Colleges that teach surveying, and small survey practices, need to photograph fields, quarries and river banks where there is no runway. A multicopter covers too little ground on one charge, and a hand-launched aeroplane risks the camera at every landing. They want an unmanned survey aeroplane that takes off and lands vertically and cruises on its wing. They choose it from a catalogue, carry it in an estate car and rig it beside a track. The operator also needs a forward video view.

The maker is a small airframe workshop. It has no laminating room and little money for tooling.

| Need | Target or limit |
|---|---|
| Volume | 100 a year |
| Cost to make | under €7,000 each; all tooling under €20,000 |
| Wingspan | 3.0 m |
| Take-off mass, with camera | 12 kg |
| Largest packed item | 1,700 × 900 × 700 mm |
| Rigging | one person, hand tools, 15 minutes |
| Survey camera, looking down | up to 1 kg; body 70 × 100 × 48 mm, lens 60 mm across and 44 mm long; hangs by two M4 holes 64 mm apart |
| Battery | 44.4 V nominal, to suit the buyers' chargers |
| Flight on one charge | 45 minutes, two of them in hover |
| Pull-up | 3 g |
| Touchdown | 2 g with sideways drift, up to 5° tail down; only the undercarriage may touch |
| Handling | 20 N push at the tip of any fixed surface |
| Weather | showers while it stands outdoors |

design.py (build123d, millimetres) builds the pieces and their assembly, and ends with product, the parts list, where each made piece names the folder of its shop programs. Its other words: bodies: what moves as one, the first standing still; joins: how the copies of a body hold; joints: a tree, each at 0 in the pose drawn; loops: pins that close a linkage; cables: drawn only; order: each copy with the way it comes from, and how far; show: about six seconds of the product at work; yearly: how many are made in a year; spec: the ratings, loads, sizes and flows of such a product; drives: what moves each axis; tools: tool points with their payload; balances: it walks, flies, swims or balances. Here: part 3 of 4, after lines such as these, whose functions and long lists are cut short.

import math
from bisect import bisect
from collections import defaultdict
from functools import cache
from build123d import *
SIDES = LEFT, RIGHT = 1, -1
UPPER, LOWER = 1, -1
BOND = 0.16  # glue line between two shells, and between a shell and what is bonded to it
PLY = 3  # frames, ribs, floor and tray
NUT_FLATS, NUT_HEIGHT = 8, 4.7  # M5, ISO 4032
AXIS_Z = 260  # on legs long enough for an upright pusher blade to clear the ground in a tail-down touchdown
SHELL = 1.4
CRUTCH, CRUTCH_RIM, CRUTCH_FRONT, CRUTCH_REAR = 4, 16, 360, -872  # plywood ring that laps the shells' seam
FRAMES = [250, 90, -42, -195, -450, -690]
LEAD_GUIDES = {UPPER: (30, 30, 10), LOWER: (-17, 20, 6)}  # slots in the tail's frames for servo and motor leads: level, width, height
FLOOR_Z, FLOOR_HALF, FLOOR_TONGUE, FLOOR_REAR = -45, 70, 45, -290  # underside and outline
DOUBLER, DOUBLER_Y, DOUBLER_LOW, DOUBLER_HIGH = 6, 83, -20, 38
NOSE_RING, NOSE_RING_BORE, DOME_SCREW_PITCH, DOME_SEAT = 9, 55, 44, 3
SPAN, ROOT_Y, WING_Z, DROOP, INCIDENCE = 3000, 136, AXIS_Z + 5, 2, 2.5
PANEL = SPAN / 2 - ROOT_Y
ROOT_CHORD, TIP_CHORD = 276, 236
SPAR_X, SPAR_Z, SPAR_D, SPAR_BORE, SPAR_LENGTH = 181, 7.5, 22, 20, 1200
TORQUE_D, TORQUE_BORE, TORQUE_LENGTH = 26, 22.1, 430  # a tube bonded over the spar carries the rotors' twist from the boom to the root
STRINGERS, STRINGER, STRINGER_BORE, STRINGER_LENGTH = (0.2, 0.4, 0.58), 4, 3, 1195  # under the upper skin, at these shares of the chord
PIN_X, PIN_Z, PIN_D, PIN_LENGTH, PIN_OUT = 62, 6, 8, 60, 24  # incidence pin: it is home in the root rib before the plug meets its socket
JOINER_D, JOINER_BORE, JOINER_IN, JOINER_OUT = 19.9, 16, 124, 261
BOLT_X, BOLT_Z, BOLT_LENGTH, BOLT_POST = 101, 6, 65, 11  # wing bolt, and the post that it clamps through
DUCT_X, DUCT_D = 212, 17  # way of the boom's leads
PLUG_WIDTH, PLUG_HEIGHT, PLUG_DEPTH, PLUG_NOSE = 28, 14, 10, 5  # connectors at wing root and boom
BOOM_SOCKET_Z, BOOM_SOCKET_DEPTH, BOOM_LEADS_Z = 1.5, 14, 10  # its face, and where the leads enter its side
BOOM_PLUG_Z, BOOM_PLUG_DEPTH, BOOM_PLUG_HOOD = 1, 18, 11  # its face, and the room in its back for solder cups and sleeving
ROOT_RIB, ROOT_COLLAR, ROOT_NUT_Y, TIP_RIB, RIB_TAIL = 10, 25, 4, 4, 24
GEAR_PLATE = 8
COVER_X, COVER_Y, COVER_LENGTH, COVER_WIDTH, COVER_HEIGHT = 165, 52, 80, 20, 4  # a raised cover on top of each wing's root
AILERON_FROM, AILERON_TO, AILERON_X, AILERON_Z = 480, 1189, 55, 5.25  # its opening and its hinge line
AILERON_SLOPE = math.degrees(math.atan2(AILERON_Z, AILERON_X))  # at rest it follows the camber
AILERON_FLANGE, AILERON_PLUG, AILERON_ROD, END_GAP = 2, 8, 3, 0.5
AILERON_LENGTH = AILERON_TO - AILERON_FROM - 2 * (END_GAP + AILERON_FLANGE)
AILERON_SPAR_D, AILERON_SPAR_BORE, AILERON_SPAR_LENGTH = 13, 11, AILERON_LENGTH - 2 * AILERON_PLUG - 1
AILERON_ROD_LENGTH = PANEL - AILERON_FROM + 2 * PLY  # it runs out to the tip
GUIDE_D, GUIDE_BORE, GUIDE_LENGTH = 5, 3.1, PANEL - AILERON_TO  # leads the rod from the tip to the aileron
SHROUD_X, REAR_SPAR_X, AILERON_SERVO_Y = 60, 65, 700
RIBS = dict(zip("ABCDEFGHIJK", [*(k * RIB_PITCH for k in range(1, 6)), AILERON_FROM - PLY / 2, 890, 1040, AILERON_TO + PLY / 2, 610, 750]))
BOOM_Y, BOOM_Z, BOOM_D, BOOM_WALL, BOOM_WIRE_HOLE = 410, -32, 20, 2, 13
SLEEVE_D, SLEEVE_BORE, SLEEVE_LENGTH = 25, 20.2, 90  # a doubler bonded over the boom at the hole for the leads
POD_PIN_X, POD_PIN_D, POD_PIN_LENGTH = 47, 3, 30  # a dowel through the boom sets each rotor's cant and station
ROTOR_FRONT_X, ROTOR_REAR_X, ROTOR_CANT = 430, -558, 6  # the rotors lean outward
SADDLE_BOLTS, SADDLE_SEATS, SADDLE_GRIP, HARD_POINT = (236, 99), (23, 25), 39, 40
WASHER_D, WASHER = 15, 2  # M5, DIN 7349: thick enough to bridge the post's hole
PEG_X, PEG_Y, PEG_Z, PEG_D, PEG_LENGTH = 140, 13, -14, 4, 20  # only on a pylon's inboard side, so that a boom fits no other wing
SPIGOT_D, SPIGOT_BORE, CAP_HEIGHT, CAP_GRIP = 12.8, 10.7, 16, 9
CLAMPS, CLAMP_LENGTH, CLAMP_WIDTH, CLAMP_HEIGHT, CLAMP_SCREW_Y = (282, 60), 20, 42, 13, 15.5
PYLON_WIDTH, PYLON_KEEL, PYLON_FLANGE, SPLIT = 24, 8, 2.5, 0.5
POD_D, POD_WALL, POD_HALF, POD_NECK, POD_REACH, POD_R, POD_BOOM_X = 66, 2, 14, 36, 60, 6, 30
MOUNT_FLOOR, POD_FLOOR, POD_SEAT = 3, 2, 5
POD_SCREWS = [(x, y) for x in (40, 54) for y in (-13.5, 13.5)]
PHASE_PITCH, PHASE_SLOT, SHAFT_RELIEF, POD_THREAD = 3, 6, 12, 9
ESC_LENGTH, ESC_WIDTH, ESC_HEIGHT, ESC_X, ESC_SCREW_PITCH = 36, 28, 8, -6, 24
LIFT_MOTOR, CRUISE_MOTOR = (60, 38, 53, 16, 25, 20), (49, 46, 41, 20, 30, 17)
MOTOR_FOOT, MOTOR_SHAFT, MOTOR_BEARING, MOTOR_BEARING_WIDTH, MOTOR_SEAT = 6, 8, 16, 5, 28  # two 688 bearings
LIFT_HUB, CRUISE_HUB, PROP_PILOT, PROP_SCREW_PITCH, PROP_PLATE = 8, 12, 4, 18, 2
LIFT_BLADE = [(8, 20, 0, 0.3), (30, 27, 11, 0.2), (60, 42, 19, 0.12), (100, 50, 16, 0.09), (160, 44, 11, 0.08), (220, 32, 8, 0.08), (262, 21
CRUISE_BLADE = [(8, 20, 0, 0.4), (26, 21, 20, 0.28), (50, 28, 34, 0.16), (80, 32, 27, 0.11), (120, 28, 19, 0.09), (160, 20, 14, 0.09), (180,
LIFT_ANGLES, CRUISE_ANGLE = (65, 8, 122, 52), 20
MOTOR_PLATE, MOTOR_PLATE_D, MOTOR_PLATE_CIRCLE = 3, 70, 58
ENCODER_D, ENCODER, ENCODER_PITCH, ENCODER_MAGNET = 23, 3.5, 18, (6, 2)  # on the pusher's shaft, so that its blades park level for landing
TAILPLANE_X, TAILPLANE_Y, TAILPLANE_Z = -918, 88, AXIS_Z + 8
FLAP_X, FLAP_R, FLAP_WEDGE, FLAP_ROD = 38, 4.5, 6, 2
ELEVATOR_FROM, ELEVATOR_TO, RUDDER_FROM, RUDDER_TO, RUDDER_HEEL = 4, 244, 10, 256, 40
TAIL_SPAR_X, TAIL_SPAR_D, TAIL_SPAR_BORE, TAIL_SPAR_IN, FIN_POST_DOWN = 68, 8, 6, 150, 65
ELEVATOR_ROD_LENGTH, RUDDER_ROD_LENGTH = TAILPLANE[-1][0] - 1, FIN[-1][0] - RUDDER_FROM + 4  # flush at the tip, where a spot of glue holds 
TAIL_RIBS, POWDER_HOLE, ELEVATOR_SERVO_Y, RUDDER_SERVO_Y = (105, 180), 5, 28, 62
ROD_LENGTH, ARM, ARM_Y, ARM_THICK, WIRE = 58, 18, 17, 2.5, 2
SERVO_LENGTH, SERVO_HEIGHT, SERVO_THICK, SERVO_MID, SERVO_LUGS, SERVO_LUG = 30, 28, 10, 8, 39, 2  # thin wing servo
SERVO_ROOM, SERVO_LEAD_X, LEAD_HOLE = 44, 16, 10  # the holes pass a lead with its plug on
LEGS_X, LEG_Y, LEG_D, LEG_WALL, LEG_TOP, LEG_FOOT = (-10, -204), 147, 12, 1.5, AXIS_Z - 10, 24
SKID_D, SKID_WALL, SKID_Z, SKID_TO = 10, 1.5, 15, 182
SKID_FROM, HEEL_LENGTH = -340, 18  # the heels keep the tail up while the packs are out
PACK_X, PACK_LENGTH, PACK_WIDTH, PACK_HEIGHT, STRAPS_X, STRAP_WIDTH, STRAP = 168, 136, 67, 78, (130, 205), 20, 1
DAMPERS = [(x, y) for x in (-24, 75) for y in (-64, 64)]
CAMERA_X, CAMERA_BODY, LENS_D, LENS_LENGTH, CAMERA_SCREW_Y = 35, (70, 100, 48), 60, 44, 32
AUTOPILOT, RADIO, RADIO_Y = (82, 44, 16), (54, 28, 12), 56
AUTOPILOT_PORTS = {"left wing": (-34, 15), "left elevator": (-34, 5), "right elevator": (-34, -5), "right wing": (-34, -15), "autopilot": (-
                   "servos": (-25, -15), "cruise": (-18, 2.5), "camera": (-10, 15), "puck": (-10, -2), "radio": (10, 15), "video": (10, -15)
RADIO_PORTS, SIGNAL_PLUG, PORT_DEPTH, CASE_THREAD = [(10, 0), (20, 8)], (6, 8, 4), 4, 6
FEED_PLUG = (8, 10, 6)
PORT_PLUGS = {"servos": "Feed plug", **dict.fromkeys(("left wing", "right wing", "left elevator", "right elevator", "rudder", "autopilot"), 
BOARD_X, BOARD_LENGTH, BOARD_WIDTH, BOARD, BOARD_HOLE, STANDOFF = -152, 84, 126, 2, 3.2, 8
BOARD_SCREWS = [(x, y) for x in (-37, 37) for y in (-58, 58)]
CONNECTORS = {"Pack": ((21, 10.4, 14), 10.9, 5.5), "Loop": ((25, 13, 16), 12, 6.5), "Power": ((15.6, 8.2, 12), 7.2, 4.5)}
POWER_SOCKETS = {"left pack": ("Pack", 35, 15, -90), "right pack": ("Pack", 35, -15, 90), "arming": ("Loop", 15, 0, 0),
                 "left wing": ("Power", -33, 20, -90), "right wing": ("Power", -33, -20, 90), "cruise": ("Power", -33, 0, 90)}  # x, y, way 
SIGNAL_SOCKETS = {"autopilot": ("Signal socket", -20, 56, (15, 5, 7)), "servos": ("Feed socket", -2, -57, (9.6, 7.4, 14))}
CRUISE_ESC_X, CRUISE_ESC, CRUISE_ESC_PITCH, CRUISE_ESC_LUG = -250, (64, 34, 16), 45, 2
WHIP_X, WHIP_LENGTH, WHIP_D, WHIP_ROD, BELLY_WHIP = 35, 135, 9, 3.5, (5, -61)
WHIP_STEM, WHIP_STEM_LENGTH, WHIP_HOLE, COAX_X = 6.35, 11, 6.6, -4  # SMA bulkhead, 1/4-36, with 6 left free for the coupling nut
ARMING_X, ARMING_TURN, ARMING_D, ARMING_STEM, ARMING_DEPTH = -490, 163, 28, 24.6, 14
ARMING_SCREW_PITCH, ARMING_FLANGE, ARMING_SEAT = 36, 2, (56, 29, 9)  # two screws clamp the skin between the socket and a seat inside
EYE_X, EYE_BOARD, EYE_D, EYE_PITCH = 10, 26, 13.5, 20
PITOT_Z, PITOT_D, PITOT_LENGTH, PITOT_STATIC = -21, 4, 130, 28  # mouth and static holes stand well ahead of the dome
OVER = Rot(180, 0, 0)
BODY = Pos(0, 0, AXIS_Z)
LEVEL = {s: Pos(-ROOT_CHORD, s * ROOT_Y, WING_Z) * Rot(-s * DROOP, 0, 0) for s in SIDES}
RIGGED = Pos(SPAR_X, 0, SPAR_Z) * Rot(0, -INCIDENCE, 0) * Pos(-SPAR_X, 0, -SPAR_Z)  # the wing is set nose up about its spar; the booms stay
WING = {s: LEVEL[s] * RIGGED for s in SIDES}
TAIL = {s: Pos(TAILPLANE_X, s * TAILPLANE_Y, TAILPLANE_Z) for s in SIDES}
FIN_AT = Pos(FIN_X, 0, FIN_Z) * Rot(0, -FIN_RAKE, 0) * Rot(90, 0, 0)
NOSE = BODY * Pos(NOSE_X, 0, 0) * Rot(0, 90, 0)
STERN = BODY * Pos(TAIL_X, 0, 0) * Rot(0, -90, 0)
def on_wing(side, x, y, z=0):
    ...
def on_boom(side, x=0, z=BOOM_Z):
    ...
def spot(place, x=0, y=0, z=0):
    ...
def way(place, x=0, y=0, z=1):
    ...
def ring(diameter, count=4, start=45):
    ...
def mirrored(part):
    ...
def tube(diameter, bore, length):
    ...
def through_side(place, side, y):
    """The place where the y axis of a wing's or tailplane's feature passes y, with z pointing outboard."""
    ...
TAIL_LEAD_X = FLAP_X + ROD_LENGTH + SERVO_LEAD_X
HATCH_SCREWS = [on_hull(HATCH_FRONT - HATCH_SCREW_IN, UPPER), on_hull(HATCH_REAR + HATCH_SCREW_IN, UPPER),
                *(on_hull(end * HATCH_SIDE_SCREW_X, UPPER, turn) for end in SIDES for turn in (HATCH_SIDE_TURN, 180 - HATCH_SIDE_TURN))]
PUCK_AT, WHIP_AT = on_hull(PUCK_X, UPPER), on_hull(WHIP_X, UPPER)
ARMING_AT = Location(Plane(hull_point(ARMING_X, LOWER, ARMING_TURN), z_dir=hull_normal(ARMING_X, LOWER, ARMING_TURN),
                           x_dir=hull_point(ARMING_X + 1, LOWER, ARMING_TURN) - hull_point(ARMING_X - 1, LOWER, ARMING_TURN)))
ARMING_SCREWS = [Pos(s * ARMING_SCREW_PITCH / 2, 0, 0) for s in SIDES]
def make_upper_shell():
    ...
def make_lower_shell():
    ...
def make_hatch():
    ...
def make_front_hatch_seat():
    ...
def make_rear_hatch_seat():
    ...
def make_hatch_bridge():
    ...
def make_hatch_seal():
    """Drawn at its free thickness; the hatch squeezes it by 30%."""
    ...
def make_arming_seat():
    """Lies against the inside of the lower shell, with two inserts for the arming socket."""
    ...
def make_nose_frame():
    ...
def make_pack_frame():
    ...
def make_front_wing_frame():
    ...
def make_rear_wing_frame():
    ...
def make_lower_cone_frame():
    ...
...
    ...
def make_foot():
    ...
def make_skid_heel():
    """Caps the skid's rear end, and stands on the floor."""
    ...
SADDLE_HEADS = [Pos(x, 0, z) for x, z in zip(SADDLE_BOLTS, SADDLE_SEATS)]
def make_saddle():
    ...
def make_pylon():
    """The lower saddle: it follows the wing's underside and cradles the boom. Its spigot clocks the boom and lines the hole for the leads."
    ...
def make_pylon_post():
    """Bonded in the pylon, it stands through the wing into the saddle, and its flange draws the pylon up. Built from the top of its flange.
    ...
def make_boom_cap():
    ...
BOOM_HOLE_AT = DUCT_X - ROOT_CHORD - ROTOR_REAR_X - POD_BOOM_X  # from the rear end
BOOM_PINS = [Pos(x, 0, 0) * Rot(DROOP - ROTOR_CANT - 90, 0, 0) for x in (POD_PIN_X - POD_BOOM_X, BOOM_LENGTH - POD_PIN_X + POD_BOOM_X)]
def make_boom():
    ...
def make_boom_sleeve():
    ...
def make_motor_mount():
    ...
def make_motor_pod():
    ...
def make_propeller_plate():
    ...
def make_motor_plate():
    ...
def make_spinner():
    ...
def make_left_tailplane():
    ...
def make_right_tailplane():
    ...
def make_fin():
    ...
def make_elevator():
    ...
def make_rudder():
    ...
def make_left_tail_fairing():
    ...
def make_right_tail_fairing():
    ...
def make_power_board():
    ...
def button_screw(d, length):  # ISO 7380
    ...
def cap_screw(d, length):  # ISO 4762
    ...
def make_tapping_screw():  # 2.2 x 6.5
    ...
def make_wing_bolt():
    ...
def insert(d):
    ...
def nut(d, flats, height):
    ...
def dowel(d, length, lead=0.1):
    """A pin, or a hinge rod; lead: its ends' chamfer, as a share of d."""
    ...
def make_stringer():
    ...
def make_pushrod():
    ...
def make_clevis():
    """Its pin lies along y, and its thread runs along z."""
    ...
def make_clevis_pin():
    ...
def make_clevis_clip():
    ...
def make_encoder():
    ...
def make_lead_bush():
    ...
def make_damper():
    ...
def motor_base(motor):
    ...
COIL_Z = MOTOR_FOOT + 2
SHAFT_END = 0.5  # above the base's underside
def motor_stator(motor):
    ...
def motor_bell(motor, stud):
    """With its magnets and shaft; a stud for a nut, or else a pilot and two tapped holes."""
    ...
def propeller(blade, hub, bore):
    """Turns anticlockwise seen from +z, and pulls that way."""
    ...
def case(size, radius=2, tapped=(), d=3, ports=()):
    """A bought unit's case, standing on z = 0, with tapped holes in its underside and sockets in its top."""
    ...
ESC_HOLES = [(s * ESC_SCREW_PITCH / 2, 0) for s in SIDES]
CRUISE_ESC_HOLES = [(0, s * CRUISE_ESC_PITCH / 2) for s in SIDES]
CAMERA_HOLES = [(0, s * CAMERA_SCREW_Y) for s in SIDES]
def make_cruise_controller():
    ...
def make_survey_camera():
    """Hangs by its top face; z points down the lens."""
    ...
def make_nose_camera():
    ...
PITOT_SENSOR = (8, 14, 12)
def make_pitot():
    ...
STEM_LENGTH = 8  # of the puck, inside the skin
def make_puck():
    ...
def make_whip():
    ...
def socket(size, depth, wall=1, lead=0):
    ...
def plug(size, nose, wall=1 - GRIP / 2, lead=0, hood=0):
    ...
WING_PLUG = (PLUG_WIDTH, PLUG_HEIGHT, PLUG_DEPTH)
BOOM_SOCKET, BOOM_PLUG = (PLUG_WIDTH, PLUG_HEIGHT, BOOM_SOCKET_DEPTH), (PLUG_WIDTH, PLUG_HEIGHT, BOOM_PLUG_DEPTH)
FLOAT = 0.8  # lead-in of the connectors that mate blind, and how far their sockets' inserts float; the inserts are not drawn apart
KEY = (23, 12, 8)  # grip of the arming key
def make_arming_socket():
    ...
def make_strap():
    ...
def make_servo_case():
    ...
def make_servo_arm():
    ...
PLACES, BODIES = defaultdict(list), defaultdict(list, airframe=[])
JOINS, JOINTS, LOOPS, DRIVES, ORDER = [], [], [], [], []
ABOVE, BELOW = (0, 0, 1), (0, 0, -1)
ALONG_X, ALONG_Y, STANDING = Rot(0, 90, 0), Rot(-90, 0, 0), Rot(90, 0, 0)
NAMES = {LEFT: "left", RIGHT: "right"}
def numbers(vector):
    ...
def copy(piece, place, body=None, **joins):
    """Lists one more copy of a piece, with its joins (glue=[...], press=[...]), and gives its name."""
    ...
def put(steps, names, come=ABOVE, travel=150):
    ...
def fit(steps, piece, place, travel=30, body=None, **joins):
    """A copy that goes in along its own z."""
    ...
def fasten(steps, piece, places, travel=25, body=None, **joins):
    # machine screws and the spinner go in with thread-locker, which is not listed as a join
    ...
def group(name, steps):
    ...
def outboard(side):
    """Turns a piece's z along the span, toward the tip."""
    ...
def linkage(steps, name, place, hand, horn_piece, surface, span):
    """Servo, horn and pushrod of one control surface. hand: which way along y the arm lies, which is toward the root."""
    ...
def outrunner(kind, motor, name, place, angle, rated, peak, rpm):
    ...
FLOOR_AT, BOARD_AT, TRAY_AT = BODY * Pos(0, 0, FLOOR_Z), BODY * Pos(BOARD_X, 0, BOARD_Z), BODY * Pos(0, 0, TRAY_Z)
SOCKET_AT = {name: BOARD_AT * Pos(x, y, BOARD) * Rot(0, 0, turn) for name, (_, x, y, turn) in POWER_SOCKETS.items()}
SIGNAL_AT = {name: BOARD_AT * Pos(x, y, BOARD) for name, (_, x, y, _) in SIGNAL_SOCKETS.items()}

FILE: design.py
AUTOPILOT_AT, RADIO_AT, VIDEO_AT = (TRAY_AT * Pos(CAMERA_X, y, PLY) for y in (0, RADIO_Y, -RADIO_Y))
CRUISE_ESC_AT, BELLY_WHIP_AT = FLOOR_AT * Pos(CRUISE_ESC_X, 0, PLY + STANDOFF), FLOOR_AT * Pos(*BELLY_WHIP, 0) * OVER
PACK_AT = {s: FLOOR_AT * Pos(PACK_X, s * (PACK_WIDTH / 2 + 1), PLY) for s in SIDES}
CRUISE_AT = STERN * Pos(0, 0, MOTOR_PLATE)
POD_AT = {(s, end): on_boom(s, x + ROOT_CHORD) * Rot(-s * (ROTOR_CANT - DROOP), 0, 0) * Rot(0, 0, turn)
          for s in SIDES for end, x, turn in (("front", ROTOR_FRONT_X, 180), ("rear", ROTOR_REAR_X, 0))}
ESC_AT = Pos(ESC_X, 0, POD_FLOOR - POD_HALF - SPLIT / 2)
BOARD_POSTS = [FLOOR_AT * Pos(BOARD_X + x, y, 0) for x, y in BOARD_SCREWS]
ESC_POSTS = [FLOOR_AT * Pos(CRUISE_ESC_X + x, y, 0) for x, y in CRUISE_ESC_HOLES]
ON_SKIN = Pos(0, 0, 0.05)


def build_fuselage():
    lower = put(ORDER, copy("Lower shell", BODY))
    across = lambda x, half: BODY * Pos(x, 0, 0) * Rot(0, 0, 90) * Rot(90 * half, 0, 0) * Pos(0, 0, -PLY / 2)
    pieces = ("Nose frame", "Pack frame", "Front wing frame", "Rear wing frame", "Lower cone frame", "Lower tail frame")
    frames = put(ORDER, [copy(piece, across(x, LOWER), glue=[lower]) for piece, x in zip(pieces, FRAMES)])

    steps = []
    seat = put(steps, copy("Arming seat", BODY * ARMING_AT, glue=[lower]))
    fasten(steps, "Insert M3", [BODY * ARMING_AT * p * Pos(0, 0, -SHELL - 2 * BOND) for p in ARMING_SCREWS], press=[seat])
    put(ORDER, group("arming seat", steps), -way(ARMING_AT), 20)

    steps = []
    floor = put(steps, copy("Floor", FLOOR_AT, glue=frames[:4]))
    put(steps, [copy("Pack stop", Pos(0, 0, FLOOR_Z) * across(x, UPPER), glue=[floor]) for x in STOPS_X])
    fasten(steps, "Standoff", [p * Pos(0, 0, PLY) for p in BOARD_POSTS + ESC_POSTS])
    fasten(steps, "Button screw M3x6", [p * OVER for p in BOARD_POSTS + ESC_POSTS])
    put(ORDER, group("floor", steps), travel=250)

    steps = []
    apex = BODY * Pos(through_side(on_wing(LEFT, SPAR_X, 0, SPAR_Z), LEFT, 0).position)
    carry = put(steps, copy("Carry-through", apex))
    for s in SIDES:
        put(steps, copy("Doubler", BODY * Pos(0, s * DOUBLER_Y + DOUBLER / 2, 0) * STANDING, glue=[carry, *frames[2:4]]), way(WING[s], 0, s, 0), 20)
    put(ORDER, group("centre section", steps))

    steps = []
    block = put(steps, copy("Tail block", BODY, glue=[lower]))
    fasten(steps, "Insert M3", [STERN * p for p in ring(MOTOR_PLATE_CIRCLE)], press=[block])
    put(ORDER, group("tail block", steps))

    steps = []
    collar = put(steps, copy("Nose ring", BODY, glue=[lower]))
    fasten(steps, "Insert M3", [NOSE * Pos(0, s * DOME_SCREW_PITCH / 2, 0) for s in SIDES], press=[collar])
    put(ORDER, group("nose ring", steps))

    steps = []
    crutch = put(steps, copy("Crutch", BODY * Pos(0, 0, -CRUTCH / 2), glue=[lower, *frames]))
    fasten(steps, "Damper", [BODY * Pos(x, y, CRUTCH / 2) for x, y in DAMPERS])
    fasten(steps, "Button screw M3x8", [BODY * Pos(x, y, -CRUTCH / 2) * OVER for x, y in DAMPERS])
    put(ORDER, group("crutch", steps))

    arches = put(ORDER, [copy(piece, across(x, UPPER), glue=[crutch]) for piece, x in (("Upper cone frame", FRAMES[4]), ("Upper tail frame", FRAMES[5]))])
    for piece, place in zip(("Front hatch seat", "Rear hatch seat"), HATCH_SCREWS):
        arches = [*arches, put(ORDER, copy(piece, BODY, glue=[crutch]))]
        fit(ORDER, "Insert M4", BODY * place * Pos(0, 0, -SHELL - BOND), press=arches[-1:])
    steps = []
    upper = put(steps, copy("Upper shell", BODY, glue=[lower, crutch, block, collar, *arches]))
    bridge = put(steps, copy("Hatch bridge", BODY, glue=[upper]), BELOW, 100)
    for place in HATCH_SCREWS[2:]:
        fit(steps, "Insert M4", BODY * place * Pos(0, 0, -SHELL - BOND), press=[bridge])
    put(ORDER, group("upper shell", steps))
    put(ORDER, copy("Hatch seal", BODY, glue=[bridge, *arches[-2:]]), travel=80)
    fit(ORDER, "Satellite puck", BODY * PUCK_AT * ON_SKIN, glue=[upper])
    arming = fit(ORDER, "Arming socket", BODY * ARMING_AT * ON_SKIN)
    fasten(ORDER, "Button screw M3x8", [BODY * ARMING_AT * ON_SKIN * p * Pos(0, 0, ARMING_FLANGE) for p in ARMING_SCREWS])
    return upper, lower, crutch, carry, arming


def equip():
    """All of this but the belly aerial, which comes from below, goes in, and comes out again, through the hatch's opening or with the dome."""
    fit(ORDER, "Whip aerial", BELLY_WHIP_AT, 50)
    fit(ORDER, "Aerial nut", FLOOR_AT * Pos(*BELLY_WHIP, PLY), 15)
    ORDER.append({"put": [copy("Cruise controller", CRUISE_ESC_AT)], "path": [[0, 0, 60], [50, 0, 0], [0, 0, 100]]})
    fasten(ORDER, "Button screw M3x6", [p * Pos(0, 0, PLY + STANDOFF + CRUISE_ESC_LUG) for p in ESC_POSTS], 150)

    steps = []
    board = fit(steps, "Power board", BOARD_AT)
    sockets = {name: fit(steps, f"{POWER_SOCKETS[name][0]} socket", place, solder=[board]) for name, place in SOCKET_AT.items()}
    for name, place in SIGNAL_AT.items():
        fit(steps, SIGNAL_SOCKETS[name][0], place, solder=[board])
    put(ORDER, group("board", steps), travel=200)
    fasten(ORDER, "Button screw M3x6", [p * Pos(0, 0, PLY + STANDOFF + BOARD) for p in BOARD_POSTS], 150)

    steps = []
    tray = put(steps, copy("Tray", TRAY_AT))
    fit(steps, "Survey camera", TRAY_AT * Pos(CAMERA_X, 0, 0) * OVER)
    fasten(steps, "Button screw M4x8", [TRAY_AT * Pos(CAMERA_X + x, y, PLY) for x, y in CAMERA_HOLES])
    for piece, place, size, ports in (("Autopilot", AUTOPILOT_AT, AUTOPILOT, AUTOPILOT_PORTS.items()), ("Telemetry radio", RADIO_AT, RADIO, enumerate(RADIO_PORTS[:1])),
                                      ("Video transmitter", VIDEO_AT, RADIO, enumerate(RADIO_PORTS))):
        box = fit(steps, piece, place, glue=[tray])  # foam tape, which peels off
        for name, (x, y) in ports:
            fit(steps, PORT_PLUGS.get(name, "Signal plug"), place * Pos(x, y, size[2]), 10, press=[box])
    put(ORDER, group("tray", steps), travel=200)
    fasten(ORDER, "Button screw M3x8", [TRAY_AT * Pos(x, y, PLY) for x, y in DAMPERS], 100)

    steps = []
    dome = put(steps, copy("Nose dome", NOSE))
    put(steps, copy("Nose camera", NOSE * Pos(0, 0, EYE_X)), (-1, 0, 0), 40)
    fasten(steps, "Tapping screw", [NOSE * Pos(0, s * EYE_PITCH / 2, EYE_X - BOARD) * OVER for s in SIDES])
    put(steps, copy("Pitot", NOSE * Pos(-PITOT_Z, 0, 0), glue=[dome]), (-1, 0, 0), PITOT_LENGTH + 10)
    put(ORDER, group("nose", steps), (1, 0, 0), 40)
    fasten(ORDER, "Button screw M3x8", [NOSE * Pos(0, s * DOME_SCREW_PITCH / 2, DOME_SEAT) for s in SIDES], 40)
    return sockets

def build_tail(upper, lower, crutch):
    spar = put(ORDER, copy("Tail spar", TAIL[LEFT] * Pos(TAIL_SPAR_X, TAIL_SPAR_IN, 0) * STANDING, glue=[upper]), (0, 1, 0), 320)
    for s in SIDES:
        name, out = f"{NAMES[s]} elevator", (0, s, 0)
        stub = put(ORDER, copy(f"{NAMES[s].title()} tail fairing", TAIL[s], glue=[upper, lower, spar]), out, 230)
        steps = []
        half = put(steps, copy(f"{NAMES[s].title()} tailplane", TAIL[s], glue=[stub, spar]))
        surface = put(steps, copy("Elevator", TAIL[s] * Pos(FLAP_X, s * (ELEVATOR_FROM + ELEVATOR_TO) / 2, 0), name), (-1, 0, 0), 60)
        fit(steps, "Elevator rod", TAIL[s] * Pos(FLAP_X, s, 0) * outboard(s), 280, glue=[half])
        linkage(steps, name, TAIL[s] * Pos(FLAP_X, s * ELEVATOR_SERVO_Y, 0), -s, "Tail horn", surface, 20)
        put(ORDER, group(f"{NAMES[s]} tailplane", steps), out, 170)

    post = fit(ORDER, "Fin post", FIN_AT * Pos(TAIL_SPAR_X, -FIN_POST_DOWN, 0) * ALONG_Y, 100, glue=[upper, crutch])
    steps = []
    fin = put(steps, copy("Fin", FIN_AT, glue=[post, upper]))
    surface = put(steps, copy("Rudder", FIN_AT * Pos(FLAP_X, (RUDDER_FROM + RUDDER_TO) / 2, 0), "rudder"), way(FIN_AT, -1, 0, 0), 60)
    fit(steps, "Rudder rod", FIN_AT * Pos(FLAP_X, RUDDER_FROM - 4, 0) * ALONG_Y, 290, glue=[fin])
    linkage(steps, "rudder", FIN_AT * Pos(FLAP_X, RUDDER_SERVO_Y, 0) * OVER, 1, "Tail horn", surface, 25)
    put(ORDER, group("fin", steps), way(FIN_AT, 0, 1, 0), 180)

    steps = []
    plate = put(steps, copy("Motor plate", STERN))
    fit(steps, "Lead bush", STERN * Pos(-CRUISE_MOTOR[5], 0, 0) * OVER, press=[plate])
    motor = put(steps, outrunner("Cruise", CRUISE_MOTOR, "pusher", CRUISE_AT, CRUISE_ANGLE, 0.95, 1.4, 8000), way(STERN), 30)
    fasten(steps, "Button screw M3x8", [STERN * p * OVER for p in ring(CRUISE_MOTOR[4])])
    fit(steps, "Encoder magnet", CRUISE_AT * Pos(0, 0, SHAFT_END) * OVER, body="pusher", glue=motor[2:3])
    fit(steps, "Pusher encoder", STERN * OVER)
    fasten(steps, "Cap screw M2x6", [STERN * OVER * Pos(0, s * ENCODER_PITCH / 2, ENCODER) for s in SIDES])
    put(ORDER, group("cruise drive", steps), way(STERN), 60)
    fasten(ORDER, "Button screw M3x8", [CRUISE_AT * p for p in ring(MOTOR_PLATE_CIRCLE)], 60)


def build_wing(s, upper, lower, carry):
    side, out, up = NAMES[s].title(), way(WING[s], 0, s, 0), way(WING[s])
    joiner = fit(ORDER, "Joiner", on_wing(s, SPAR_X, -JOINER_IN, SPAR_Z) * outboard(s), 130, glue=[carry])
    stub = put(ORDER, copy(f"{side} wing fairing", WING[s], glue=[upper, lower, joiner]), out, 330)
    fit(ORDER, "Wing socket", on_wing(s, DUCT_X, -GEAR_PLATE - PLUG_DEPTH, SPAR_Z) * outboard(s), glue=[stub])
    fit(ORDER, "Incidence pin", on_wing(s, PIN_X, PIN_OUT - PIN_LENGTH, PIN_Z) * outboard(s), 40, glue=[stub])  # bonded with its wing on as the jig

    steps = []
    plate = put(steps, copy(f"{side} gear plate", WING[s]))
    legs = [put(steps, copy(piece, Pos(x, s * LEG_Y, LEG_FOOT), glue=[plate]), BELOW, 40) for piece, x in zip(("Front leg", "Rear leg"), LEGS_X)]
    feet = [put(steps, copy(piece, Pos(x, s * LEG_Y, 0), glue=[leg]), BELOW, 30) for piece, x, leg in zip(("Front foot", "Rear foot"), LEGS_X, legs)]
    skid = fit(steps, "Skid", Pos(SKID_FROM, s * LEG_Y, SKID_Z) * ALONG_X, 370, glue=feet)
    put(steps, copy("Skid heel", Pos(SKID_FROM, s * LEG_Y, 0), glue=[skid]), (-1, 0, 0), 30)
    put(ORDER, group(f"{NAMES[s]} undercarriage", steps), out, 290)

    name, steps = f"{NAMES[s]} aileron", []
    middle = on_wing(s, AILERON_X, (AILERON_FROM + AILERON_TO) / 2, AILERON_Z) * Rot(0, -AILERON_SLOPE, 0)
    surface = put(steps, copy("Aileron", middle, name))
    fit(steps, "Aileron spar", middle * Pos(0, -s * AILERON_SPAR_LENGTH / 2, 0) * outboard(s), AILERON_LENGTH + 10, name, glue=[surface])
    for end in SIDES:
        put(steps, copy("Aileron end", middle * Pos(0, -end * AILERON_LENGTH / 2, 0) * Rot(90 - 90 * end, 0, 0), name, glue=[surface]), way(middle, 0, -end, 0), 20)
    aileron = group(name, steps)

    steps = []
    spar = put(steps, copy("Spar", on_wing(s, SPAR_X, 0, SPAR_Z) * outboard(s)))
    torque = put(steps, copy("Torque tube", on_wing(s, SPAR_X, 0, SPAR_Z) * outboard(s), glue=[spar]), -out, TORQUE_LENGTH + 10)
    root = put(steps, copy(f"{side} root rib", on_wing(s, 0, ROOT_RIB / 2), glue=[torque]), -out, 30)
    fit(steps, "Nut M5", on_wing(s, BOLT_X, ROOT_NUT_Y, BOLT_Z) * outboard(s), glue=[root])
    put(steps, copy("Wing plug", on_wing(s, DUCT_X, 0, SPAR_Z) * outboard(s), glue=[root]), -out, 30)
    ribs = {}
    for letter, y in sorted([*RIBS.items(), ("", BOOM_Y)], key=lambda rib: rib[1]):
        piece, place = (f"Rib {letter}", on_wing(s, 0, y) * STANDING * Pos(0, 0, -PLY / 2)) if letter else ("Hard point", on_wing(s, 0, y))
        ribs[letter] = put(steps, copy(piece, place, glue=[torque if y <= BOOM_Y else spar]), out, SPAR_LENGTH + HARD_POINT - y)
    fit(steps, "Boom socket", on_wing(s, DUCT_X, BOOM_Y, BOOM_SOCKET_Z + BOOM_SOCKET_DEPTH) * OVER, glue=[ribs[""]])
    guide = fit(steps, "Rod guide", on_wing(s, AILERON_X, AILERON_TO, AILERON_Z) * outboard(s), glue=[ribs["I"]])
    stringers = []
    for share in STRINGERS:
        start, end = (stringer_at(share, y) for y in (0, PANEL))
        line = on_wing(s, *start.position).position, on_wing(s, *end.position).position
        along, rise = (line[1] - line[0]).normalized(), way(WING[s], *way(start, 0, 1, 0))
        place = Location(Plane(line[0] + along / 2, x_dir=rise.cross(along), z_dir=along))
        stringers.append(put(steps, copy("Stringer", place, glue=[root, *ribs.values()]), rise, 20))
    web = on_wing(s, REAR_SPAR_X - PLY / 2, (AILERON_FROM + AILERON_TO) / 2) * Rot(0, 0, 90) * STANDING
    ribs = [*ribs.values(), put(steps, copy("Rear spar", web, glue=[ribs[letter] for letter in "FGHIJK"]), way(WING[s], -1, 0, 0), 80)]
    aside = []
    below = put(aside, copy(f"{side} lower skin", WING[s], glue=[root, *ribs]))
    put(aside, copy("Servo frame", on_wing(s, 0, AILERON_SERVO_Y), glue=[below]), up, 50)
    put(steps, group(f"{NAMES[s]} lower skin", aside), -up, 50)
    strip = put(steps, copy(f"{side} nose strip", on_wing(s, ROOT_CHORD, 0) * Rot(0, 0, s * SWEEP), glue=[below]), up, 50)
    above = put(steps, copy(f"{side} upper skin", WING[s], glue=[below, strip, root, *ribs, *stringers]), up, 50)
    put(steps, copy("Root cover", on_wing(s, 0, COVER_Y), glue=[above]), up, 20)
    put(steps, aileron, way(WING[s], -1, 0, 0), 80)
    put(steps, copy("Tip rib", on_wing(s, 0, PANEL - TIP_RIB / 2) * STANDING * Pos(0, 0, -TIP_RIB / 2), glue=[below, above, guide]), out, 20)
    fit(steps, "Aileron rod", on_wing(s, AILERON_X, PANEL - AILERON_ROD_LENGTH, AILERON_Z) * outboard(s), AILERON_ROD_LENGTH + 10, glue=[guide])  # one spot, cut to draw it
    linkage(steps, name, on_wing(s, AILERON_X, AILERON_SERVO_Y, AILERON_Z) * OVER, s, "Aileron horn", surface, 20)
    put(ORDER, group(f"{NAMES[s]} wing", steps), out, JOINER_OUT + 20)
    head = BODY * through_side(on_wing(s, BOLT_X, 0, BOLT_Z), s, DOUBLER_Y - DOUBLER / 2) * OVER
    bolt = copy("Wing bolt", head * Pos(0, 0, 5 * math.tan(math.radians(DROOP))))
    ORDER.append({"put": [bolt], "path": [numbers(-out * (BOLT_LENGTH + 35)), [40, 0, 0], [0, 0, 150]]})  # by hand, through the hatch's opening


def build_boom(s):
    """Pylon, boom and both drives are one unit, which plugs into its own wing and hangs on the saddle's two screws."""
    at, up = on_wing(s, 0, BOOM_Y), way(LEVEL[s])
    clamps = [on_boom(s, x) * Pos(0, y * CLAMP_SCREW_Y, 0) * OVER for x in CLAMPS for y in SIDES]
    boom_steps = []
    pylon = put(boom_steps, copy("Pylon", on_boom(s, z=0)))
    put(boom_steps, [copy("Pylon post", at * head * Pos(0, 0, -SADDLE_GRIP), glue=[pylon]) for head in SADDLE_HEADS], -way(at), 60)
    fit(boom_steps, "Pylon peg", at * Pos(PEG_X, -s * PEG_Y, PEG_Z), glue=[pylon])
    fasten(boom_steps, "Insert M4", [p * Pos(0, 0, -SPLIT / 2) for p in clamps], press=[pylon])
    put(boom_steps, copy("Boom plug", at * Pos(DUCT_X, 0, BOOM_PLUG_Z) * OVER, glue=[pylon]), way(at), 30)
    steps, boom_at = [], on_boom(s, DUCT_X) * Rot(0, 0, 90 - 90 * s) * Pos(-BOOM_HOLE_AT, 0, 0)
    boom = put(steps, copy("Boom", boom_at, clamp=[pylon]))
    put(steps, copy("Boom sleeve", boom_at * Pos(BOOM_HOLE_AT - SLEEVE_LENGTH / 2, 0, 0), glue=[boom]), (1, 0, 0), BOOM_HOLE_AT + SLEEVE_LENGTH)
    fasten(steps, "Pod pin", [boom_at * pin * Pos(0, 0, -POD_PIN_LENGTH / 2) for pin in BOOM_PINS], 40, glue=[boom])
    put(boom_steps, group(f"{NAMES[s]} boom tube", steps), -up, 40)
    put(boom_steps, [copy("Boom cap", on_boom(s, x), clamp=[boom]) for x in CLAMPS], -up, 30)
    fasten(boom_steps, "Cap screw M4x16", [p * Pos(0, 0, SPLIT / 2 + CAP_GRIP) for p in clamps])
    for end in ("front", "rear"):
        name, pod = f"{NAMES[s]} {end} rotor", POD_AT[s, end]
        steps = []
        mount = put(steps, copy("Motor mount", pod * Pos(0, 0, SPLIT / 2), clamp=[boom]))
        fit(steps, "Lead bush", pod * Pos(-LIFT_MOTOR[5], 0, SPLIT / 2 + POD_HALF - MOUNT_FLOOR) * OVER, press=[mount])
        angle = LIFT_ANGLES[list(POD_AT).index((s, end))]
        put(steps, outrunner("Lift", LIFT_MOTOR, name, pod * Pos(0, 0, SPLIT / 2 + POD_HALF), angle, 1.1, 1.7, 6000), way(pod), 30)
        fasten(steps, "Button screw M3x8", [pod * p * Pos(0, 0, SPLIT / 2 + POD_HALF - MOUNT_FLOOR) * OVER for p in ring(LIFT_MOTOR[4])])
        put(boom_steps, group(f"{name} mount", steps), way(pod), 40)
        steps, under = [], pod * Pos(0, 0, -SPLIT / 2) * OVER
        put(steps, copy("Motor pod", under, clamp=[boom]))
        fit(steps, "Lift controller", pod * ESC_AT)
        fasten(steps, "Button screw M3x6", [under * Pos(ESC_X + x, y, POD_HALF) for x, y in ESC_HOLES])
        put(boom_steps, group(f"{name} pod", steps), way(under), 40)
        fasten(boom_steps, "Cap screw M3x16", [under * Pos(x, y, POD_HALF - POD_SEAT) for x, y in POD_SCREWS])
    put(ORDER, group(f"{NAMES[s]} boom", boom_steps), -way(at), 100)
    fit(ORDER, "Saddle", at)
    fasten(ORDER, "Saddle washer", [at * head for head in SADDLE_HEADS])
    fasten(ORDER, "Button screw M5x12", [at * head * Pos(0, 0, WASHER) for head in SADDLE_HEADS])


def get_ready(sockets, arming):
    """Packs, plugs and hatch; the propellers come last, and then the arming key."""
    packs = put(ORDER, [copy("Battery pack", PACK_AT[s]) for s in SIDES])
    for x in STRAPS_X:
        ORDER.append({"put": [copy("Strap", FLOOR_AT * Pos(x, 0, (PLY + PACK_HEIGHT) / 2), tie=[*packs, "Floor-1"])], "in_place": "threaded"})  # closed by hook and loop
    for name, place in SOCKET_AT.items():
        kind = POWER_SOCKETS[name][0]
        fit(ORDER, f"{kind} plug", place * Pos(0, 0, CONNECTORS[kind][0][2]), 12, press=[sockets[name]])
    steps = []
    put(steps, copy("Hatch", BODY))
    fit(steps, "Whip aerial", BODY * WHIP_AT * ON_SKIN)
    fit(steps, "Aerial nut", BODY * WHIP_AT * Pos(0, 0, -SHELL) * OVER * ON_SKIN)
    put(ORDER, group("hatch", steps), travel=80)
    for place in HATCH_SCREWS:
        fit(ORDER, "Button screw M4x8", BODY * place * Pos(0, 0, BOND))

    for ((s, end), pod), angle in zip(POD_AT.items(), LIFT_ANGLES):
        name, seat = f"{NAMES[s]} {end} rotor", pod * Pos(0, 0, SPLIT / 2 + POD_HALF + LIFT_MOTOR[1]) * Rot(0, 0, angle)
        fit(ORDER, "Lift propeller CW" if (s == LEFT) == (end == "front") else "Lift propeller CCW", seat * Pos(0, 0, LIFT_HUB / 2), body=name)
        fit(ORDER, "Propeller plate", seat * Pos(0, 0, LIFT_HUB), body=name)
        fasten(ORDER, "Cap screw M3x16", [seat * Pos(0, y * PROP_SCREW_PITCH / 2, LIFT_HUB + PROP_PLATE) for y in SIDES], body=name)
    seat = CRUISE_AT * Pos(0, 0, CRUISE_MOTOR[1]) * Rot(0, 0, CRUISE_ANGLE)
    put(ORDER, copy("Cruise propeller", seat * Pos(0, 0, CRUISE_HUB / 2) * OVER, "pusher"), way(seat), 40)
    fit(ORDER, "Spinner", seat * Pos(0, 0, CRUISE_HUB), body="pusher")
    fit(ORDER, "Arming key", BODY * ARMING_AT * ON_SKIN * Pos(0, 0, ARMING_FLANGE), press=[arming])


def build():
    upper, lower, crutch, carry, arming = build_fuselage()
    sockets = equip()
    build_tail(upper, lower, crutch)
    for s in SIDES:
        build_wing(s, upper, lower, carry)
    for s in SIDES:
        build_boom(s)
    get_ready(sockets, arming)


build()

# The electrics
# 44.4 V (12 cells; 50.4 V full): two fused packs of 6.6 Ah in parallel, charged as a pair, each on an anti-spark XT90 (90 A) and 10 AWG into the power board,
#   where a capacitor and a suppressor damp the inlet. 37 A in hover, 60 A in transition, and 150 A for seconds with all five motors at their peak.
#   Through the arming loop (plug, 8 AWG, socket and key for 180 A) and the shunt it feeds both wing roots (XT60, 12 AWG, 60 A peak each) and the cruise
#   controller (XT60, 14 AWG, 30 A peak). Pulling the key cuts all five motors. The motors' feeds have no fuses of their own: one that opened would end the hover.
#   From each root plug a 12 AWG pair and a signal lead run to the boom's socket; from the boom's plug a 16 AWG pair and a signal lead run to each
#   lift controller (40 A), and three phases on to its motor (30 A peak).
# 7.4 V, twice 5 A: two fused converters on the power board, by the servo feed (Micro-Fit, 7 A a contact) to the autopilot's two servo rails. One rail feeds both
#   ailerons (3 A stalled), the other both elevators and the rudder (4.5 A). Each servo (0.5 A at rated torque, 1.5 A stalled) has a three-core lead with a 3 A plug
#   at both ends, laid before the shells are closed, with slack to lift the servo out. The aileron's goes through the root plug.
# 5 V, 5 A: a third fused converter, by the power lead (two 2 A contacts, with the current and voltage signals) to the autopilot, which feeds and reads the puck,
#   the pitot's sensor, the survey camera, the telemetry radio and the video transmitter, each under 1 A and 2.6 A in all; the transmitter feeds the nose camera.
#   Each radio has a coaxial lead to its whip.
# The motors have no brakes: their controllers read the idle phase, and brake electrically. Only the pusher has an encoder, fed and read by its controller,
#   which holds the blades level whenever the key is in and the throttle shut: in the climb, the descent and on the ground.
RED, BLACK, YELLOW, GREY = "red rubber", "black rubber", "yellow rubber", "grey plastic"


def lead(d, finish, *points):
    """A cable through these points, its corners rounded to 3.3 diameters."""
    points = [Vector(p) for p in points]
    headings = [(b - a).normalized() for a, b in zip(points, points[1:])]
    through = [(points[0], headings[0])]
    for corner, before, after in zip(points[1:], headings, headings[1:]):
        reach = max(3.3 * d * math.tan(math.radians(before.get_angle(after)) / 2), 1)
        through += [(corner - before * reach, before), (corner + after * reach, after)]
    through.append((points[-1], headings[-1]))
    return {"d": d, "finish": finish, "through": [["airframe", numbers(p), numbers(heading)] for p, heading in through]}


def lifted(point, z):
    return Vector(point.X, point.Y, AXIS_Z + z)


def hoop(d, finish, start, end, z):
    """Up from one unit, along at z above the thrust line, and down into another."""
    return lead(d, finish, start, lifted(start, z), lifted(end, z), end)


def harness():
    cables = []
    poles = ((1, RED), (-1, BLACK))
    guide = {half: AXIS_Z + z for half, (z, _, _) in LEAD_GUIDES.items()}
    servo_plug = SERVO_HEIGHT / 2 + SIGNAL_PLUG[2]

    def pin(name, pole):
        body, pitch, _ = CONNECTORS[POWER_SOCKETS[name][0]]
        return spot(SOCKET_AT[name], pole * pitch / 2, 0, 2 * body[2])

    port = lambda name: spot(AUTOPILOT_AT, *AUTOPILOT_PORTS[name], AUTOPILOT[2] + (FEED_PLUG if name == "servos" else SIGNAL_PLUG)[2])
    radio = lambda place, k: spot(place, *RADIO_PORTS[k], RADIO[2] + SIGNAL_PLUG[2])
    for s in SIDES:
        root = lambda x, y, z: spot(on_wing(s, DUCT_X + x, y, SPAR_Z + z))
        inboard, back = -ROOT_Y / 2 - 6, -GEAR_PLATE - PLUG_DEPTH
        for pole, colour in poles:
            end = pin(f"{NAMES[s]} pack", pole)
            cables.append(hoop(4.5, colour, Vector(PACK_X - PACK_LENGTH / 2 + 10, end.Y, spot(PACK_AT[s], z=PACK_HEIGHT).Z), end, 64))
            start, turn = pin(f"{NAMES[s]} wing", pole), root(-2.3 * pole, inboard, -2)
            cables.append(lead(4, colour, start, lifted(start, 40), (turn.X, start.Y, AXIS_Z + 40), turn, root(-2.3 * pole, back, -2)))
        start, turn = port(f"{NAMES[s]} wing"), root(0, inboard, 3)
        cables.append(lead(3, GREY, start, lifted(start, 48), (turn.X, s * 40, AXIS_Z + 48), turn, root(0, back, 3)))

        for x, d, colour in ((-4.5, 4, RED), (0, 3, GREY), (4.5, 4, BLACK)):
            cables.append(lead(d, colour, root(x, PLUG_DEPTH, 0), root(x, BOOM_Y - 70, 0), *(root(x, BOOM_Y - y, BOOM_LEADS_Z - SPAR_Z) for y in (40, PLUG_HEIGHT / 2))))
        plug_back = spot(RIGGED, DUCT_X, 0, BOOM_PLUG_Z - BOOM_PLUG_DEPTH + BOOM_PLUG_HOOD).Z
        for end, x in (("front", 1.6), ("rear", -1.6)):
            pod = POD_AT[s, end]
            for shift, d, colour in ((-3, 3, RED), (0, 3, BLACK), (3, 2, GREY)):
                y, z = -s * shift * math.copysign(1, x), ESC_AT.position.Z + ESC_HEIGHT / 2
                cables.append(lead(d, colour, *(spot(on_boom(s, DUCT_X + x, level), y=s * shift) for level in (plug_back, BOOM_Z - 3.5)),
                                   spot(pod, POD_BOOM_X + 2, y, -3.5), spot(pod, POD_BOOM_X - 13, y, z), spot(pod, ESC_X + ESC_LENGTH / 2, y, z)))
            for k in (-1, 0, 1):
                cables.append(lead(2.4, YELLOW, *(spot(pod, -LIFT_MOTOR[5], k * PHASE_PITCH, z) for z in (ESC_AT.position.Z + ESC_HEIGHT, SPLIT / 2 + POD_HALF + COIL_Z))))

        x = AILERON_X + ROD_LENGTH + SERVO_LEAD_X
        cables.append(lead(2, GREY, *(spot(on_wing(s, *p)) for p in (
            (DUCT_X - 9, PLUG_DEPTH, SPAR_Z), (DUCT_X - 9, 22, SPAR_Z), (SPAR_X + 10, 34, 23), (SPAR_X - 7, 40, 23), (SPAR_X - 20, 46, 13), (x + 8, 54, 9), (x + 8, AILERON_SERVO_Y - 80, 9),
            (x - 45, AILERON_SERVO_Y - 62, AILERON_Z), (x, AILERON_SERVO_Y - 42, AILERON_Z), (x, AILERON_SERVO_Y - servo_plug, AILERON_Z)))))
        start, end = port(f"{NAMES[s]} elevator"), spot(TAIL[s], TAIL_LEAD_X, s * (ELEVATOR_SERVO_Y - servo_plug))
        cables.append(lead(2, GREY, start, lifted(start, 46), (-230, start.Y, AXIS_Z + 46), (-330, s * 10, guide[UPPER]), (FRAMES[5] - 30, s * 10, guide[UPPER]), (end.X, s * 10, end.Z), end))
    start, turn = port("rudder"), spot(FIN_AT, TAIL_LEAD_X, -35)
    cables.append(lead(2, GREY, start, lifted(start, 46), (-230, 0, AXIS_Z + 46), (-330, 0, turn.Z), turn, spot(FIN_AT, TAIL_LEAD_X, RUDDER_SERVO_Y - servo_plug)))

    esc = lambda x, y, z: spot(CRUISE_ESC_AT, x, y, z)
    for pole, colour in poles:
        start = pin("cruise", pole)
        cables.append(hoop(3.5, colour, start, esc(24, start.Y, CRUISE_ESC[2]), 12))
        start, at = pin("arming", pole), BODY * ARMING_AT * ON_SKIN * Pos(-6 * pole, 0, -ARMING_DEPTH)
        turn, level = spot(at, z=-29 - 4 * pole), 28 + 4 * pole
        cables.append(lead(6, RED, start, lifted(start, level), (-260, -30, AXIS_Z + level), (-380, turn.Y, turn.Z), turn, spot(at)))
    cables.append(hoop(2, GREY, port("cruise"), esc(-26, AUTOPILOT_PORTS["cruise"][1], CRUISE_ESC[2]), 51))
    for k in (-1, 0, 1):
        start, end = esc(-CRUISE_ESC[0] / 2, k * PHASE_PITCH, 8), spot(CRUISE_AT, -CRUISE_MOTOR[5], k * PHASE_PITCH, COIL_Z)
        cables.append(lead(3, YELLOW, start, start - Vector(40, 0, 0), (FRAMES[4] + 50, end.Y, guide[LOWER]), end))
    start, end = esc(-CRUISE_ESC[0] / 2, 7, 8), spot(STERN * OVER, -6, 0, ENCODER)
    cables.append(lead(2, GREY, start, start - Vector(40, 0, 0), (FRAMES[4] + 50, start.Y, guide[LOWER]), (FRAMES[5] - 30, start.Y, guide[LOWER]), end + Vector(20, 0, 0), end))

    cables += [hoop(3, GREY, spot(place, z=SIGNAL_SOCKETS[name][3][2]), port(name), 54) for name, place in SIGNAL_AT.items()]
    stem = lambda place, length: spot(BODY * place * ON_SKIN, z=-length)
    cables.append(lead(3, BLACK, port("puck"), lifted(port("puck"), 56), lifted(stem(PUCK_AT, STEM_LENGTH + 26), 56), stem(PUCK_AT, STEM_LENGTH)))
    cables.append(hoop(2, BLACK, spot(TRAY_AT, CAMERA_X - 26, CAMERA_SCREW_Y), port("camera"), 46))
    cables += [hoop(2, GREY, radio(RADIO_AT, 0), port("radio"), 46), hoop(2, GREY, radio(VIDEO_AT, 0), port("video"), 46)]
    start, end = spot(RADIO_AT, -10, 0, RADIO[2]), stem(WHIP_AT, WHIP_STEM_LENGTH)  # with a loop, so that the hatch can be laid aside
    cables.append(lead(2, BLACK, start, lifted(start, 73), (PACK_X, start.Y, AXIS_Z + 73), (PACK_X, end.Y, AXIS_Z + 73), lifted(end, 73), end))
    start, end = spot(VIDEO_AT, -RADIO[0] / 2, BELLY_WHIP[1] + RADIO_Y, RADIO[2] / 2), spot(BELLY_WHIP_AT, z=-WHIP_STEM_LENGTH)
    drop = Vector(COAX_X, start.Y, start.Z)
    cables.append(lead(2, BLACK, start, drop, lifted(drop, -6), lifted(end, -23), end))
    for start, end in ((spot(NOSE, -7, 0, EYE_X - BOARD), radio(VIDEO_AT, 1)), (spot(NOSE, -PITOT_Z, 5, -PITOT_SENSOR[2]), port("pitot"))):
        cables.append(lead(2, GREY, start, (CRUTCH_FRONT - 20, start.Y, start.Z), (FRAMES[0] + 25, start.Y, AXIS_Z + 20), (FRAMES[0], start.Y, AXIS_Z + 48), lifted(end, 48), end))
    return cables


def copies(piece, shape):
    return [place * shape for place in PLACES[piece]]


def made(folder, material, finish):
    return {"folder": folder, "material": material, "finish": finish}


def unit(name, grams, finish="black plastic", material="ABS", **more):
    return {"bought": name, "material": material, "finish": finish, "grams": grams, **more}


def carbon(name, d, bore, length):
    return unit(f"carbon fibre {name} {d:g}{f' x {bore:g}' if bore else ''}, cut to {length:g}", round(math.pi / 4 * (d * d - bore * bore) * length * 0.00155, 1), material="carbon fibre")


def tapped(d, points, z, depth, male=False):
    return [{"male": male, "d": d, "pitch": {2: 0.4, 3: 0.5, 4: 0.7, 5: 0.8, 6.35: 0.706, 8: 1.25}[d], "from": [x, y, z], "to": [x, y, z + depth]} for x, y in points]


def motor_pieces(kind, name, motor, grams, shaft):
    bolts = [numbers(p.position)[:2] for p in ring(motor[4])]
    return {f"{kind} motor base": unit(name, grams[0], "black anodised", "aluminium 7075", threads=tapped(3, bolts, 0, MOTOR_FOOT)),
            f"{kind} motor stator": unit(name, grams[1], "copper", "copper on silicon steel"),
            f"{kind} motor bell": unit(name, grams[2], "black anodised", "aluminium and steel", threads=shaft),
            f"{kind} motor bearing": unit(name, 4, "steel", "bearing steel 100Cr6")}


BLUE, BARE_PLY = "#3a9bd5 paint", "beech"
ALUMINIUM = "aluminium 6061-T6"
GEAR_ALLOY = "aluminium 7075-T6"  # one leg may take a whole touchdown, and the skids' ends are the springs of a tail-down or nose-down one
SERVO = "digital wing servo 10 mm with plug-in lead, steel gears 300:1, ball-raced, 7.4 V, 0.75 N m"
TAIL_SPAR_LENGTH, FIN_POST_LENGTH = 2 * (TAILPLANE_Y + TAIL_SPAR_IN), FIN_POST_DOWN + TAIL_SPAR_IN

if __name__ == "__main__":
    assembly = Compound(children=[
        *copies("Upper shell", make_upper_shell()),  # Upper shell
        *copies("Lower shell", make_lower_shell()),  # Lower shell
        *copies("Hatch", make_hatch()),  # Hatch
        *copies("Left upper skin", make_left_upper_skin()),  # Left upper skin
        *copies("Left lower skin", make_left_lower_skin()),  # Left lower skin
        *copies("Right upper skin", make_right_upper_skin()),  # Right upper skin
        *copies("Right lower skin", make_right_lower_skin()),  # Right lower skin
        *copies("Left nose strip", make_left_nose_strip()),  # Left nose strip
        *copies("Right nose strip", make_right_nose_strip()),  # Right nose strip
        *copies("Aileron", make_aileron()),  # Aileron
        *copies("Crutch", make_crutch()),  # Crutch
        *copies("Floor", make_floor()),  # Floor
        *copies("Pack stop", make_pack_stop()),  # Pack stop
        *copies("Tray", make_tray()),  # Tray
        *copies("Doubler", make_doubler()),  # Doubler
        *copies("Nose frame", make_nose_frame()),  # Nose frame
        *copies("Pack frame", make_pack_frame()),  # Pack frame
        *copies("Front wing frame", make_front_wing_frame()),  # Front wing frame
        *copies("Rear wing frame", make_rear_wing_frame()),  # Rear wing frame
        *copies("Lower cone frame", make_lower_cone_frame()),  # Lower cone frame
        *copies("Upper cone frame", make_upper_cone_frame()),  # Upper cone frame
        *copies("Lower tail frame", make_lower_tail_frame()),  # Lower tail frame
        *copies("Upper tail frame", make_upper_tail_frame()),  # Upper tail frame
        *copies("Rib A", make_rib_a()),  # Rib A
        *copies("Rib B", make_rib_b()),  # Rib B
        *copies("Rib C", make_rib_c()),  # Rib C
        *copies("Rib D", make_rib_d()),  # Rib D
        *copies("Rib E", make_rib_e()),  # Rib E
        *copies("Rib F", make_rib_f()),  # Rib F
        *copies("Rib G", make_rib_g()),  # Rib G
        *copies("Rib H", make_rib_h()),  # Rib H
        *copies("Rib I", make_rib_i()),  # Rib I
        *copies("Rib J", make_rib_j()),  # Rib J
        *copies("Rib K", make_rib_k()),  # Rib K
        *copies("Rear spar", make_rear_spar()),  # Rear spar
        *copies("Left wing fairing", make_left_wing_fairing()),  # Left wing fairing
        *copies("Right wing fairing", make_right_wing_fairing()),  # Right wing fairing
        *copies("Left tail fairing", make_left_tail_fairing()),  # Left tail fairing
        *copies("Right tail fairing", make_right_tail_fairing()),  # Right tail fairing
        *copies("Left tailplane", make_left_tailplane()),  # Left tailplane
        *copies("Right tailplane", make_right_tailplane()),  # Right tailplane
        *copies("Fin", make_fin()),  # Fin
        *copies("Elevator", make_elevator()),  # Elevator
        *copies("Rudder", make_rudder()),  # Rudder
        *copies("Aileron end", make_aileron_end()),  # Aileron end
        *copies("Root cover", make_root_cover()),  # Root cover
        *copies("Nose dome", make_nose_dome()),  # Nose dome

        *copies("Left gear plate", make_left_gear_plate()),  # Left gear plate
        *copies("Right gear plate", make_right_gear_plate()),  # Right gear plate
        *copies("Saddle", make_saddle()),  # Saddle
        *copies("Pylon", make_pylon()),  # Pylon
        *copies("Boom cap", make_boom_cap()),  # Boom cap
        *copies("Aileron horn", make_aileron_horn()),  # Aileron horn
        *copies("Tail horn", make_tail_horn()),  # Tail horn
        *copies("Servo frame", make_servo_frame()),  # Servo frame
        *copies("Front hatch seat", make_front_hatch_seat()),  # Front hatch seat
        *copies("Rear hatch seat", make_rear_hatch_seat()),  # Rear hatch seat
        *copies("Hatch bridge", make_hatch_bridge()),  # Hatch bridge
        *copies("Arming seat", make_arming_seat()),  # Arming seat
        *copies("Nose ring", make_nose_ring()),  # Nose ring
        *copies("Tail block", make_tail_block()),  # Tail block
        *copies("Left root rib", make_left_root_rib()),  # Left root rib
        *copies("Right root rib", make_right_root_rib()),  # Right root rib
        *copies("Hard point", make_hard_point()),  # Hard point
        *copies("Boom", make_boom()),  # Boom
        *copies("Boom sleeve", make_boom_sleeve()),  # Boom sleeve
        *copies("Pylon post", make_pylon_post()),  # Pylon post
        *copies("Motor mount", make_motor_mount()),  # Motor mount
        *copies("Motor pod", make_motor_pod()),  # Motor pod
        *copies("Motor plate", make_motor_plate()),  # Motor plate
        *copies("Propeller plate", make_propeller_plate()),  # Propeller plate
        *copies("Spinner", make_spinner()),  # Spinner
        *copies("Skid", make_skid()),  # Skid
        *copies("Skid heel", make_skid_heel()),  # Skid heel
        *copies("Tip rib", make_tip_rib()),  # Tip rib
        *copies("Carry-through", make_carry_through()),  # Carry-through
        *copies("Front leg", make_leg()),  # Front leg
        *copies("Rear leg", make_leg()),  # Rear leg
        *copies("Front foot", make_foot()),  # Front foot
        *copies("Rear foot", make_foot()),  # Rear foot
        *copies("Power board", make_power_board()),  # Power board
        *copies("Spar", tube(SPAR_D, SPAR_BORE, SPAR_LENGTH)),  # Spar
        *copies("Torque tube", tube(TORQUE_D, TORQUE_BORE, TORQUE_LENGTH)),  # Torque tube
        *copies("Stringer", make_stringer()),  # Stringer
        *copies("Joiner", tube(JOINER_D, JOINER_BORE, JOINER_IN + JOINER_OUT)),  # Joiner
        *copies("Tail spar", tube(TAIL_SPAR_D, TAIL_SPAR_BORE, TAIL_SPAR_LENGTH)),  # Tail spar
        *copies("Fin post", tube(TAIL_SPAR_D, TAIL_SPAR_BORE, FIN_POST_LENGTH)),  # Fin post
        *copies("Aileron rod", dowel(AILERON_ROD, AILERON_ROD_LENGTH, 0.3)),  # Aileron rod
        *copies("Rod guide", tube(GUIDE_D, GUIDE_BORE, GUIDE_LENGTH)),  # Rod guide
        *copies("Aileron spar", tube(AILERON_SPAR_D, AILERON_SPAR_BORE, AILERON_SPAR_LENGTH)),  # Aileron spar
        *copies("Elevator rod", dowel(FLAP_ROD, ELEVATOR_ROD_LENGTH, 0.25)),  # Elevator rod
        *copies("Rudder rod", dowel(FLAP_ROD, RUDDER_ROD_LENGTH, 0.25)),  # Rudder rod
        *copies("Lift motor base", motor_base(LIFT_MOTOR)),  # Lift motor base
        *copies("Lift motor stator", motor_stator(LIFT_MOTOR)),  # Lift motor stator
        *copies("Lift motor bell", motor_bell(LIFT_MOTOR, stud=False)),  # Lift motor bell
        *copies("Lift motor bearing", tube(MOTOR_BEARING, MOTOR_SHAFT, MOTOR_BEARING_WIDTH)),  # Lift motor bearing
        *copies("Cruise motor base", motor_base(CRUISE_MOTOR)),  # Cruise motor base
        *copies("Cruise motor stator", motor_stator(CRUISE_MOTOR)),  # Cruise motor stator
        *copies("Cruise motor bell", motor_bell(CRUISE_MOTOR, stud=True)),  # Cruise motor bell
        *copies("Cruise motor bearing", tube(MOTOR_BEARING, MOTOR_SHAFT, MOTOR_BEARING_WIDTH)),  # Cruise motor bearing
        *copies("Lift propeller CCW", propeller(LIFT_BLADE, LIFT_HUB, PROP_PILOT)),  # Lift propeller CCW
        *copies("Lift propeller CW", mirrored(propeller(LIFT_BLADE, LIFT_HUB, PROP_PILOT))),  # Lift propeller CW
        *copies("Cruise propeller", mirrored(propeller(CRUISE_BLADE, CRUISE_HUB, MOTOR_SHAFT + 0.1))),  # Cruise propeller
        *copies("Lift controller", case((ESC_LENGTH, ESC_WIDTH, ESC_HEIGHT), tapped=ESC_HOLES)),  # Lift controller
        *copies("Cruise controller", make_cruise_controller()),  # Cruise controller
        *copies("Pusher encoder", make_encoder()),  # Pusher encoder
        *copies("Encoder magnet", tube(ENCODER_MAGNET[0], 0, ENCODER_MAGNET[1])),  # Encoder magnet
        *copies("Servo", make_servo_case()),  # Servo
        *copies("Servo arm", make_servo_arm()),  # Servo arm
        *copies("Pushrod", make_pushrod()),  # Pushrod
        *copies("Clevis", make_clevis()),  # Clevis
        *copies("Clevis pin", make_clevis_pin()),  # Clevis pin
        *copies("Clevis clip", make_clevis_clip()),  # Clevis clip
        *copies("Battery pack", case((PACK_LENGTH, PACK_WIDTH, PACK_HEIGHT), 4)),  # Battery pack
        *copies("Strap", make_strap()),  # Strap
        *copies("Autopilot", case(AUTOPILOT, ports=list(AUTOPILOT_PORTS.values()))),  # Autopilot
        *copies("Telemetry radio", case(RADIO, ports=RADIO_PORTS[:1])),  # Telemetry radio
        *copies("Video transmitter", case(RADIO, ports=RADIO_PORTS)),  # Video transmitter
        *copies("Survey camera", make_survey_camera()),  # Survey camera
        *copies("Nose camera", make_nose_camera()),  # Nose camera
        *copies("Pitot", make_pitot()),  # Pitot
        *copies("Satellite puck", make_puck()),  # Satellite puck
        *copies("Whip aerial", make_whip()),  # Whip aerial
        *copies("Pack socket", socket(CONNECTORS["Pack"][0], 8)),  # Pack socket
        *copies("Pack plug", plug(CONNECTORS["Pack"][0], 7.5)),  # Pack plug
        *copies("Loop socket", socket(CONNECTORS["Loop"][0], 8)),  # Loop socket
        *copies("Loop plug", plug(CONNECTORS["Loop"][0], 7.5)),  # Loop plug
        *copies("Power socket", socket(CONNECTORS["Power"][0], 8)),  # Power socket
        *copies("Power plug", plug(CONNECTORS["Power"][0], 7.5)),  # Power plug
        *copies("Signal socket", case(SIGNAL_SOCKETS["autopilot"][3], 1)),  # Signal socket
        *copies("Feed socket", case(SIGNAL_SOCKETS["servos"][3], 1)),  # Feed socket
        *copies("Signal plug", plug(SIGNAL_PLUG, PORT_DEPTH - 0.5)),  # Signal plug
        *copies("Servo plug", plug(SIGNAL_PLUG, PORT_DEPTH - 0.5)),  # Servo plug
        *copies("Feed plug", plug(FEED_PLUG, PORT_DEPTH - 0.5)),  # Feed plug
        *copies("Wing socket", socket(WING_PLUG, PLUG_NOSE + 0.5, 2, FLOAT)),  # Wing socket
        *copies("Wing plug", plug(WING_PLUG, GEAR_PLATE + PLUG_NOSE, 2.1, FLOAT)),  # Wing plug
        *copies("Boom socket", socket(BOOM_SOCKET, PLUG_NOSE + 0.5, 2, FLOAT)),  # Boom socket
        *copies("Boom plug", plug(BOOM_PLUG, BOOM_SOCKET_Z - BOOM_PLUG_Z + PLUG_NOSE, 2.1, FLOAT, BOOM_PLUG_HOOD)),  # Boom plug
        *copies("Arming socket", make_arming_socket()),  # Arming socket
        *copies("Arming key", plug(KEY, 7.5)),  # Arming key
        *copies("Lead bush", make_lead_bush()),  # Lead bush
        *copies("Hatch seal", make_hatch_seal()),  # Hatch seal
        *copies("Damper", make_damper()),  # Damper
        *copies("Standoff", nut(3, 5.5, STANDOFF)),  # Standoff
        *copies("Wing bolt", make_wing_bolt()),  # Wing bolt
        *copies("Incidence pin", dowel(PIN_D, PIN_LENGTH)),  # Incidence pin
        *copies("Pylon peg", dowel(PEG_D, PEG_LENGTH)),  # Pylon peg
        *copies("Pod pin", dowel(POD_PIN_D, POD_PIN_LENGTH)),  # Pod pin
        *copies("Saddle washer", tube(WASHER_D, 5.3, WASHER)),  # Saddle washer
        *copies("Tapping screw", make_tapping_screw()),  # Tapping screw
        *copies("Button screw M3x6", button_screw(3, 6)),  # Button screw M3x6
        *copies("Button screw M3x8", button_screw(3, 8)),  # Button screw M3x8
        *copies("Button screw M4x8", button_screw(4, 8)),  # Button screw M4x8
        *copies("Button screw M5x12", button_screw(5, 12)),  # Button screw M5x12
        *copies("Cap screw M2x6", cap_screw(2, 6)),  # Cap screw M2x6
        *copies("Cap screw M3x16", cap_screw(3, 16)),  # Cap screw M3x16
        *copies("Cap screw M4x16", cap_screw(4, 16)),  # Cap screw M4x16
        *copies("Nut M5", nut(5, NUT_FLATS, NUT_HEIGHT)),  # Nut M5
        *copies("Nut M2", nut(2, 4, 1.6)),  # Nut M2
        *copies("Aerial nut", nut(WHIP_STEM, 8, 2)),  # Aerial nut
        *copies("Insert M3", insert(3)),  # Insert M3
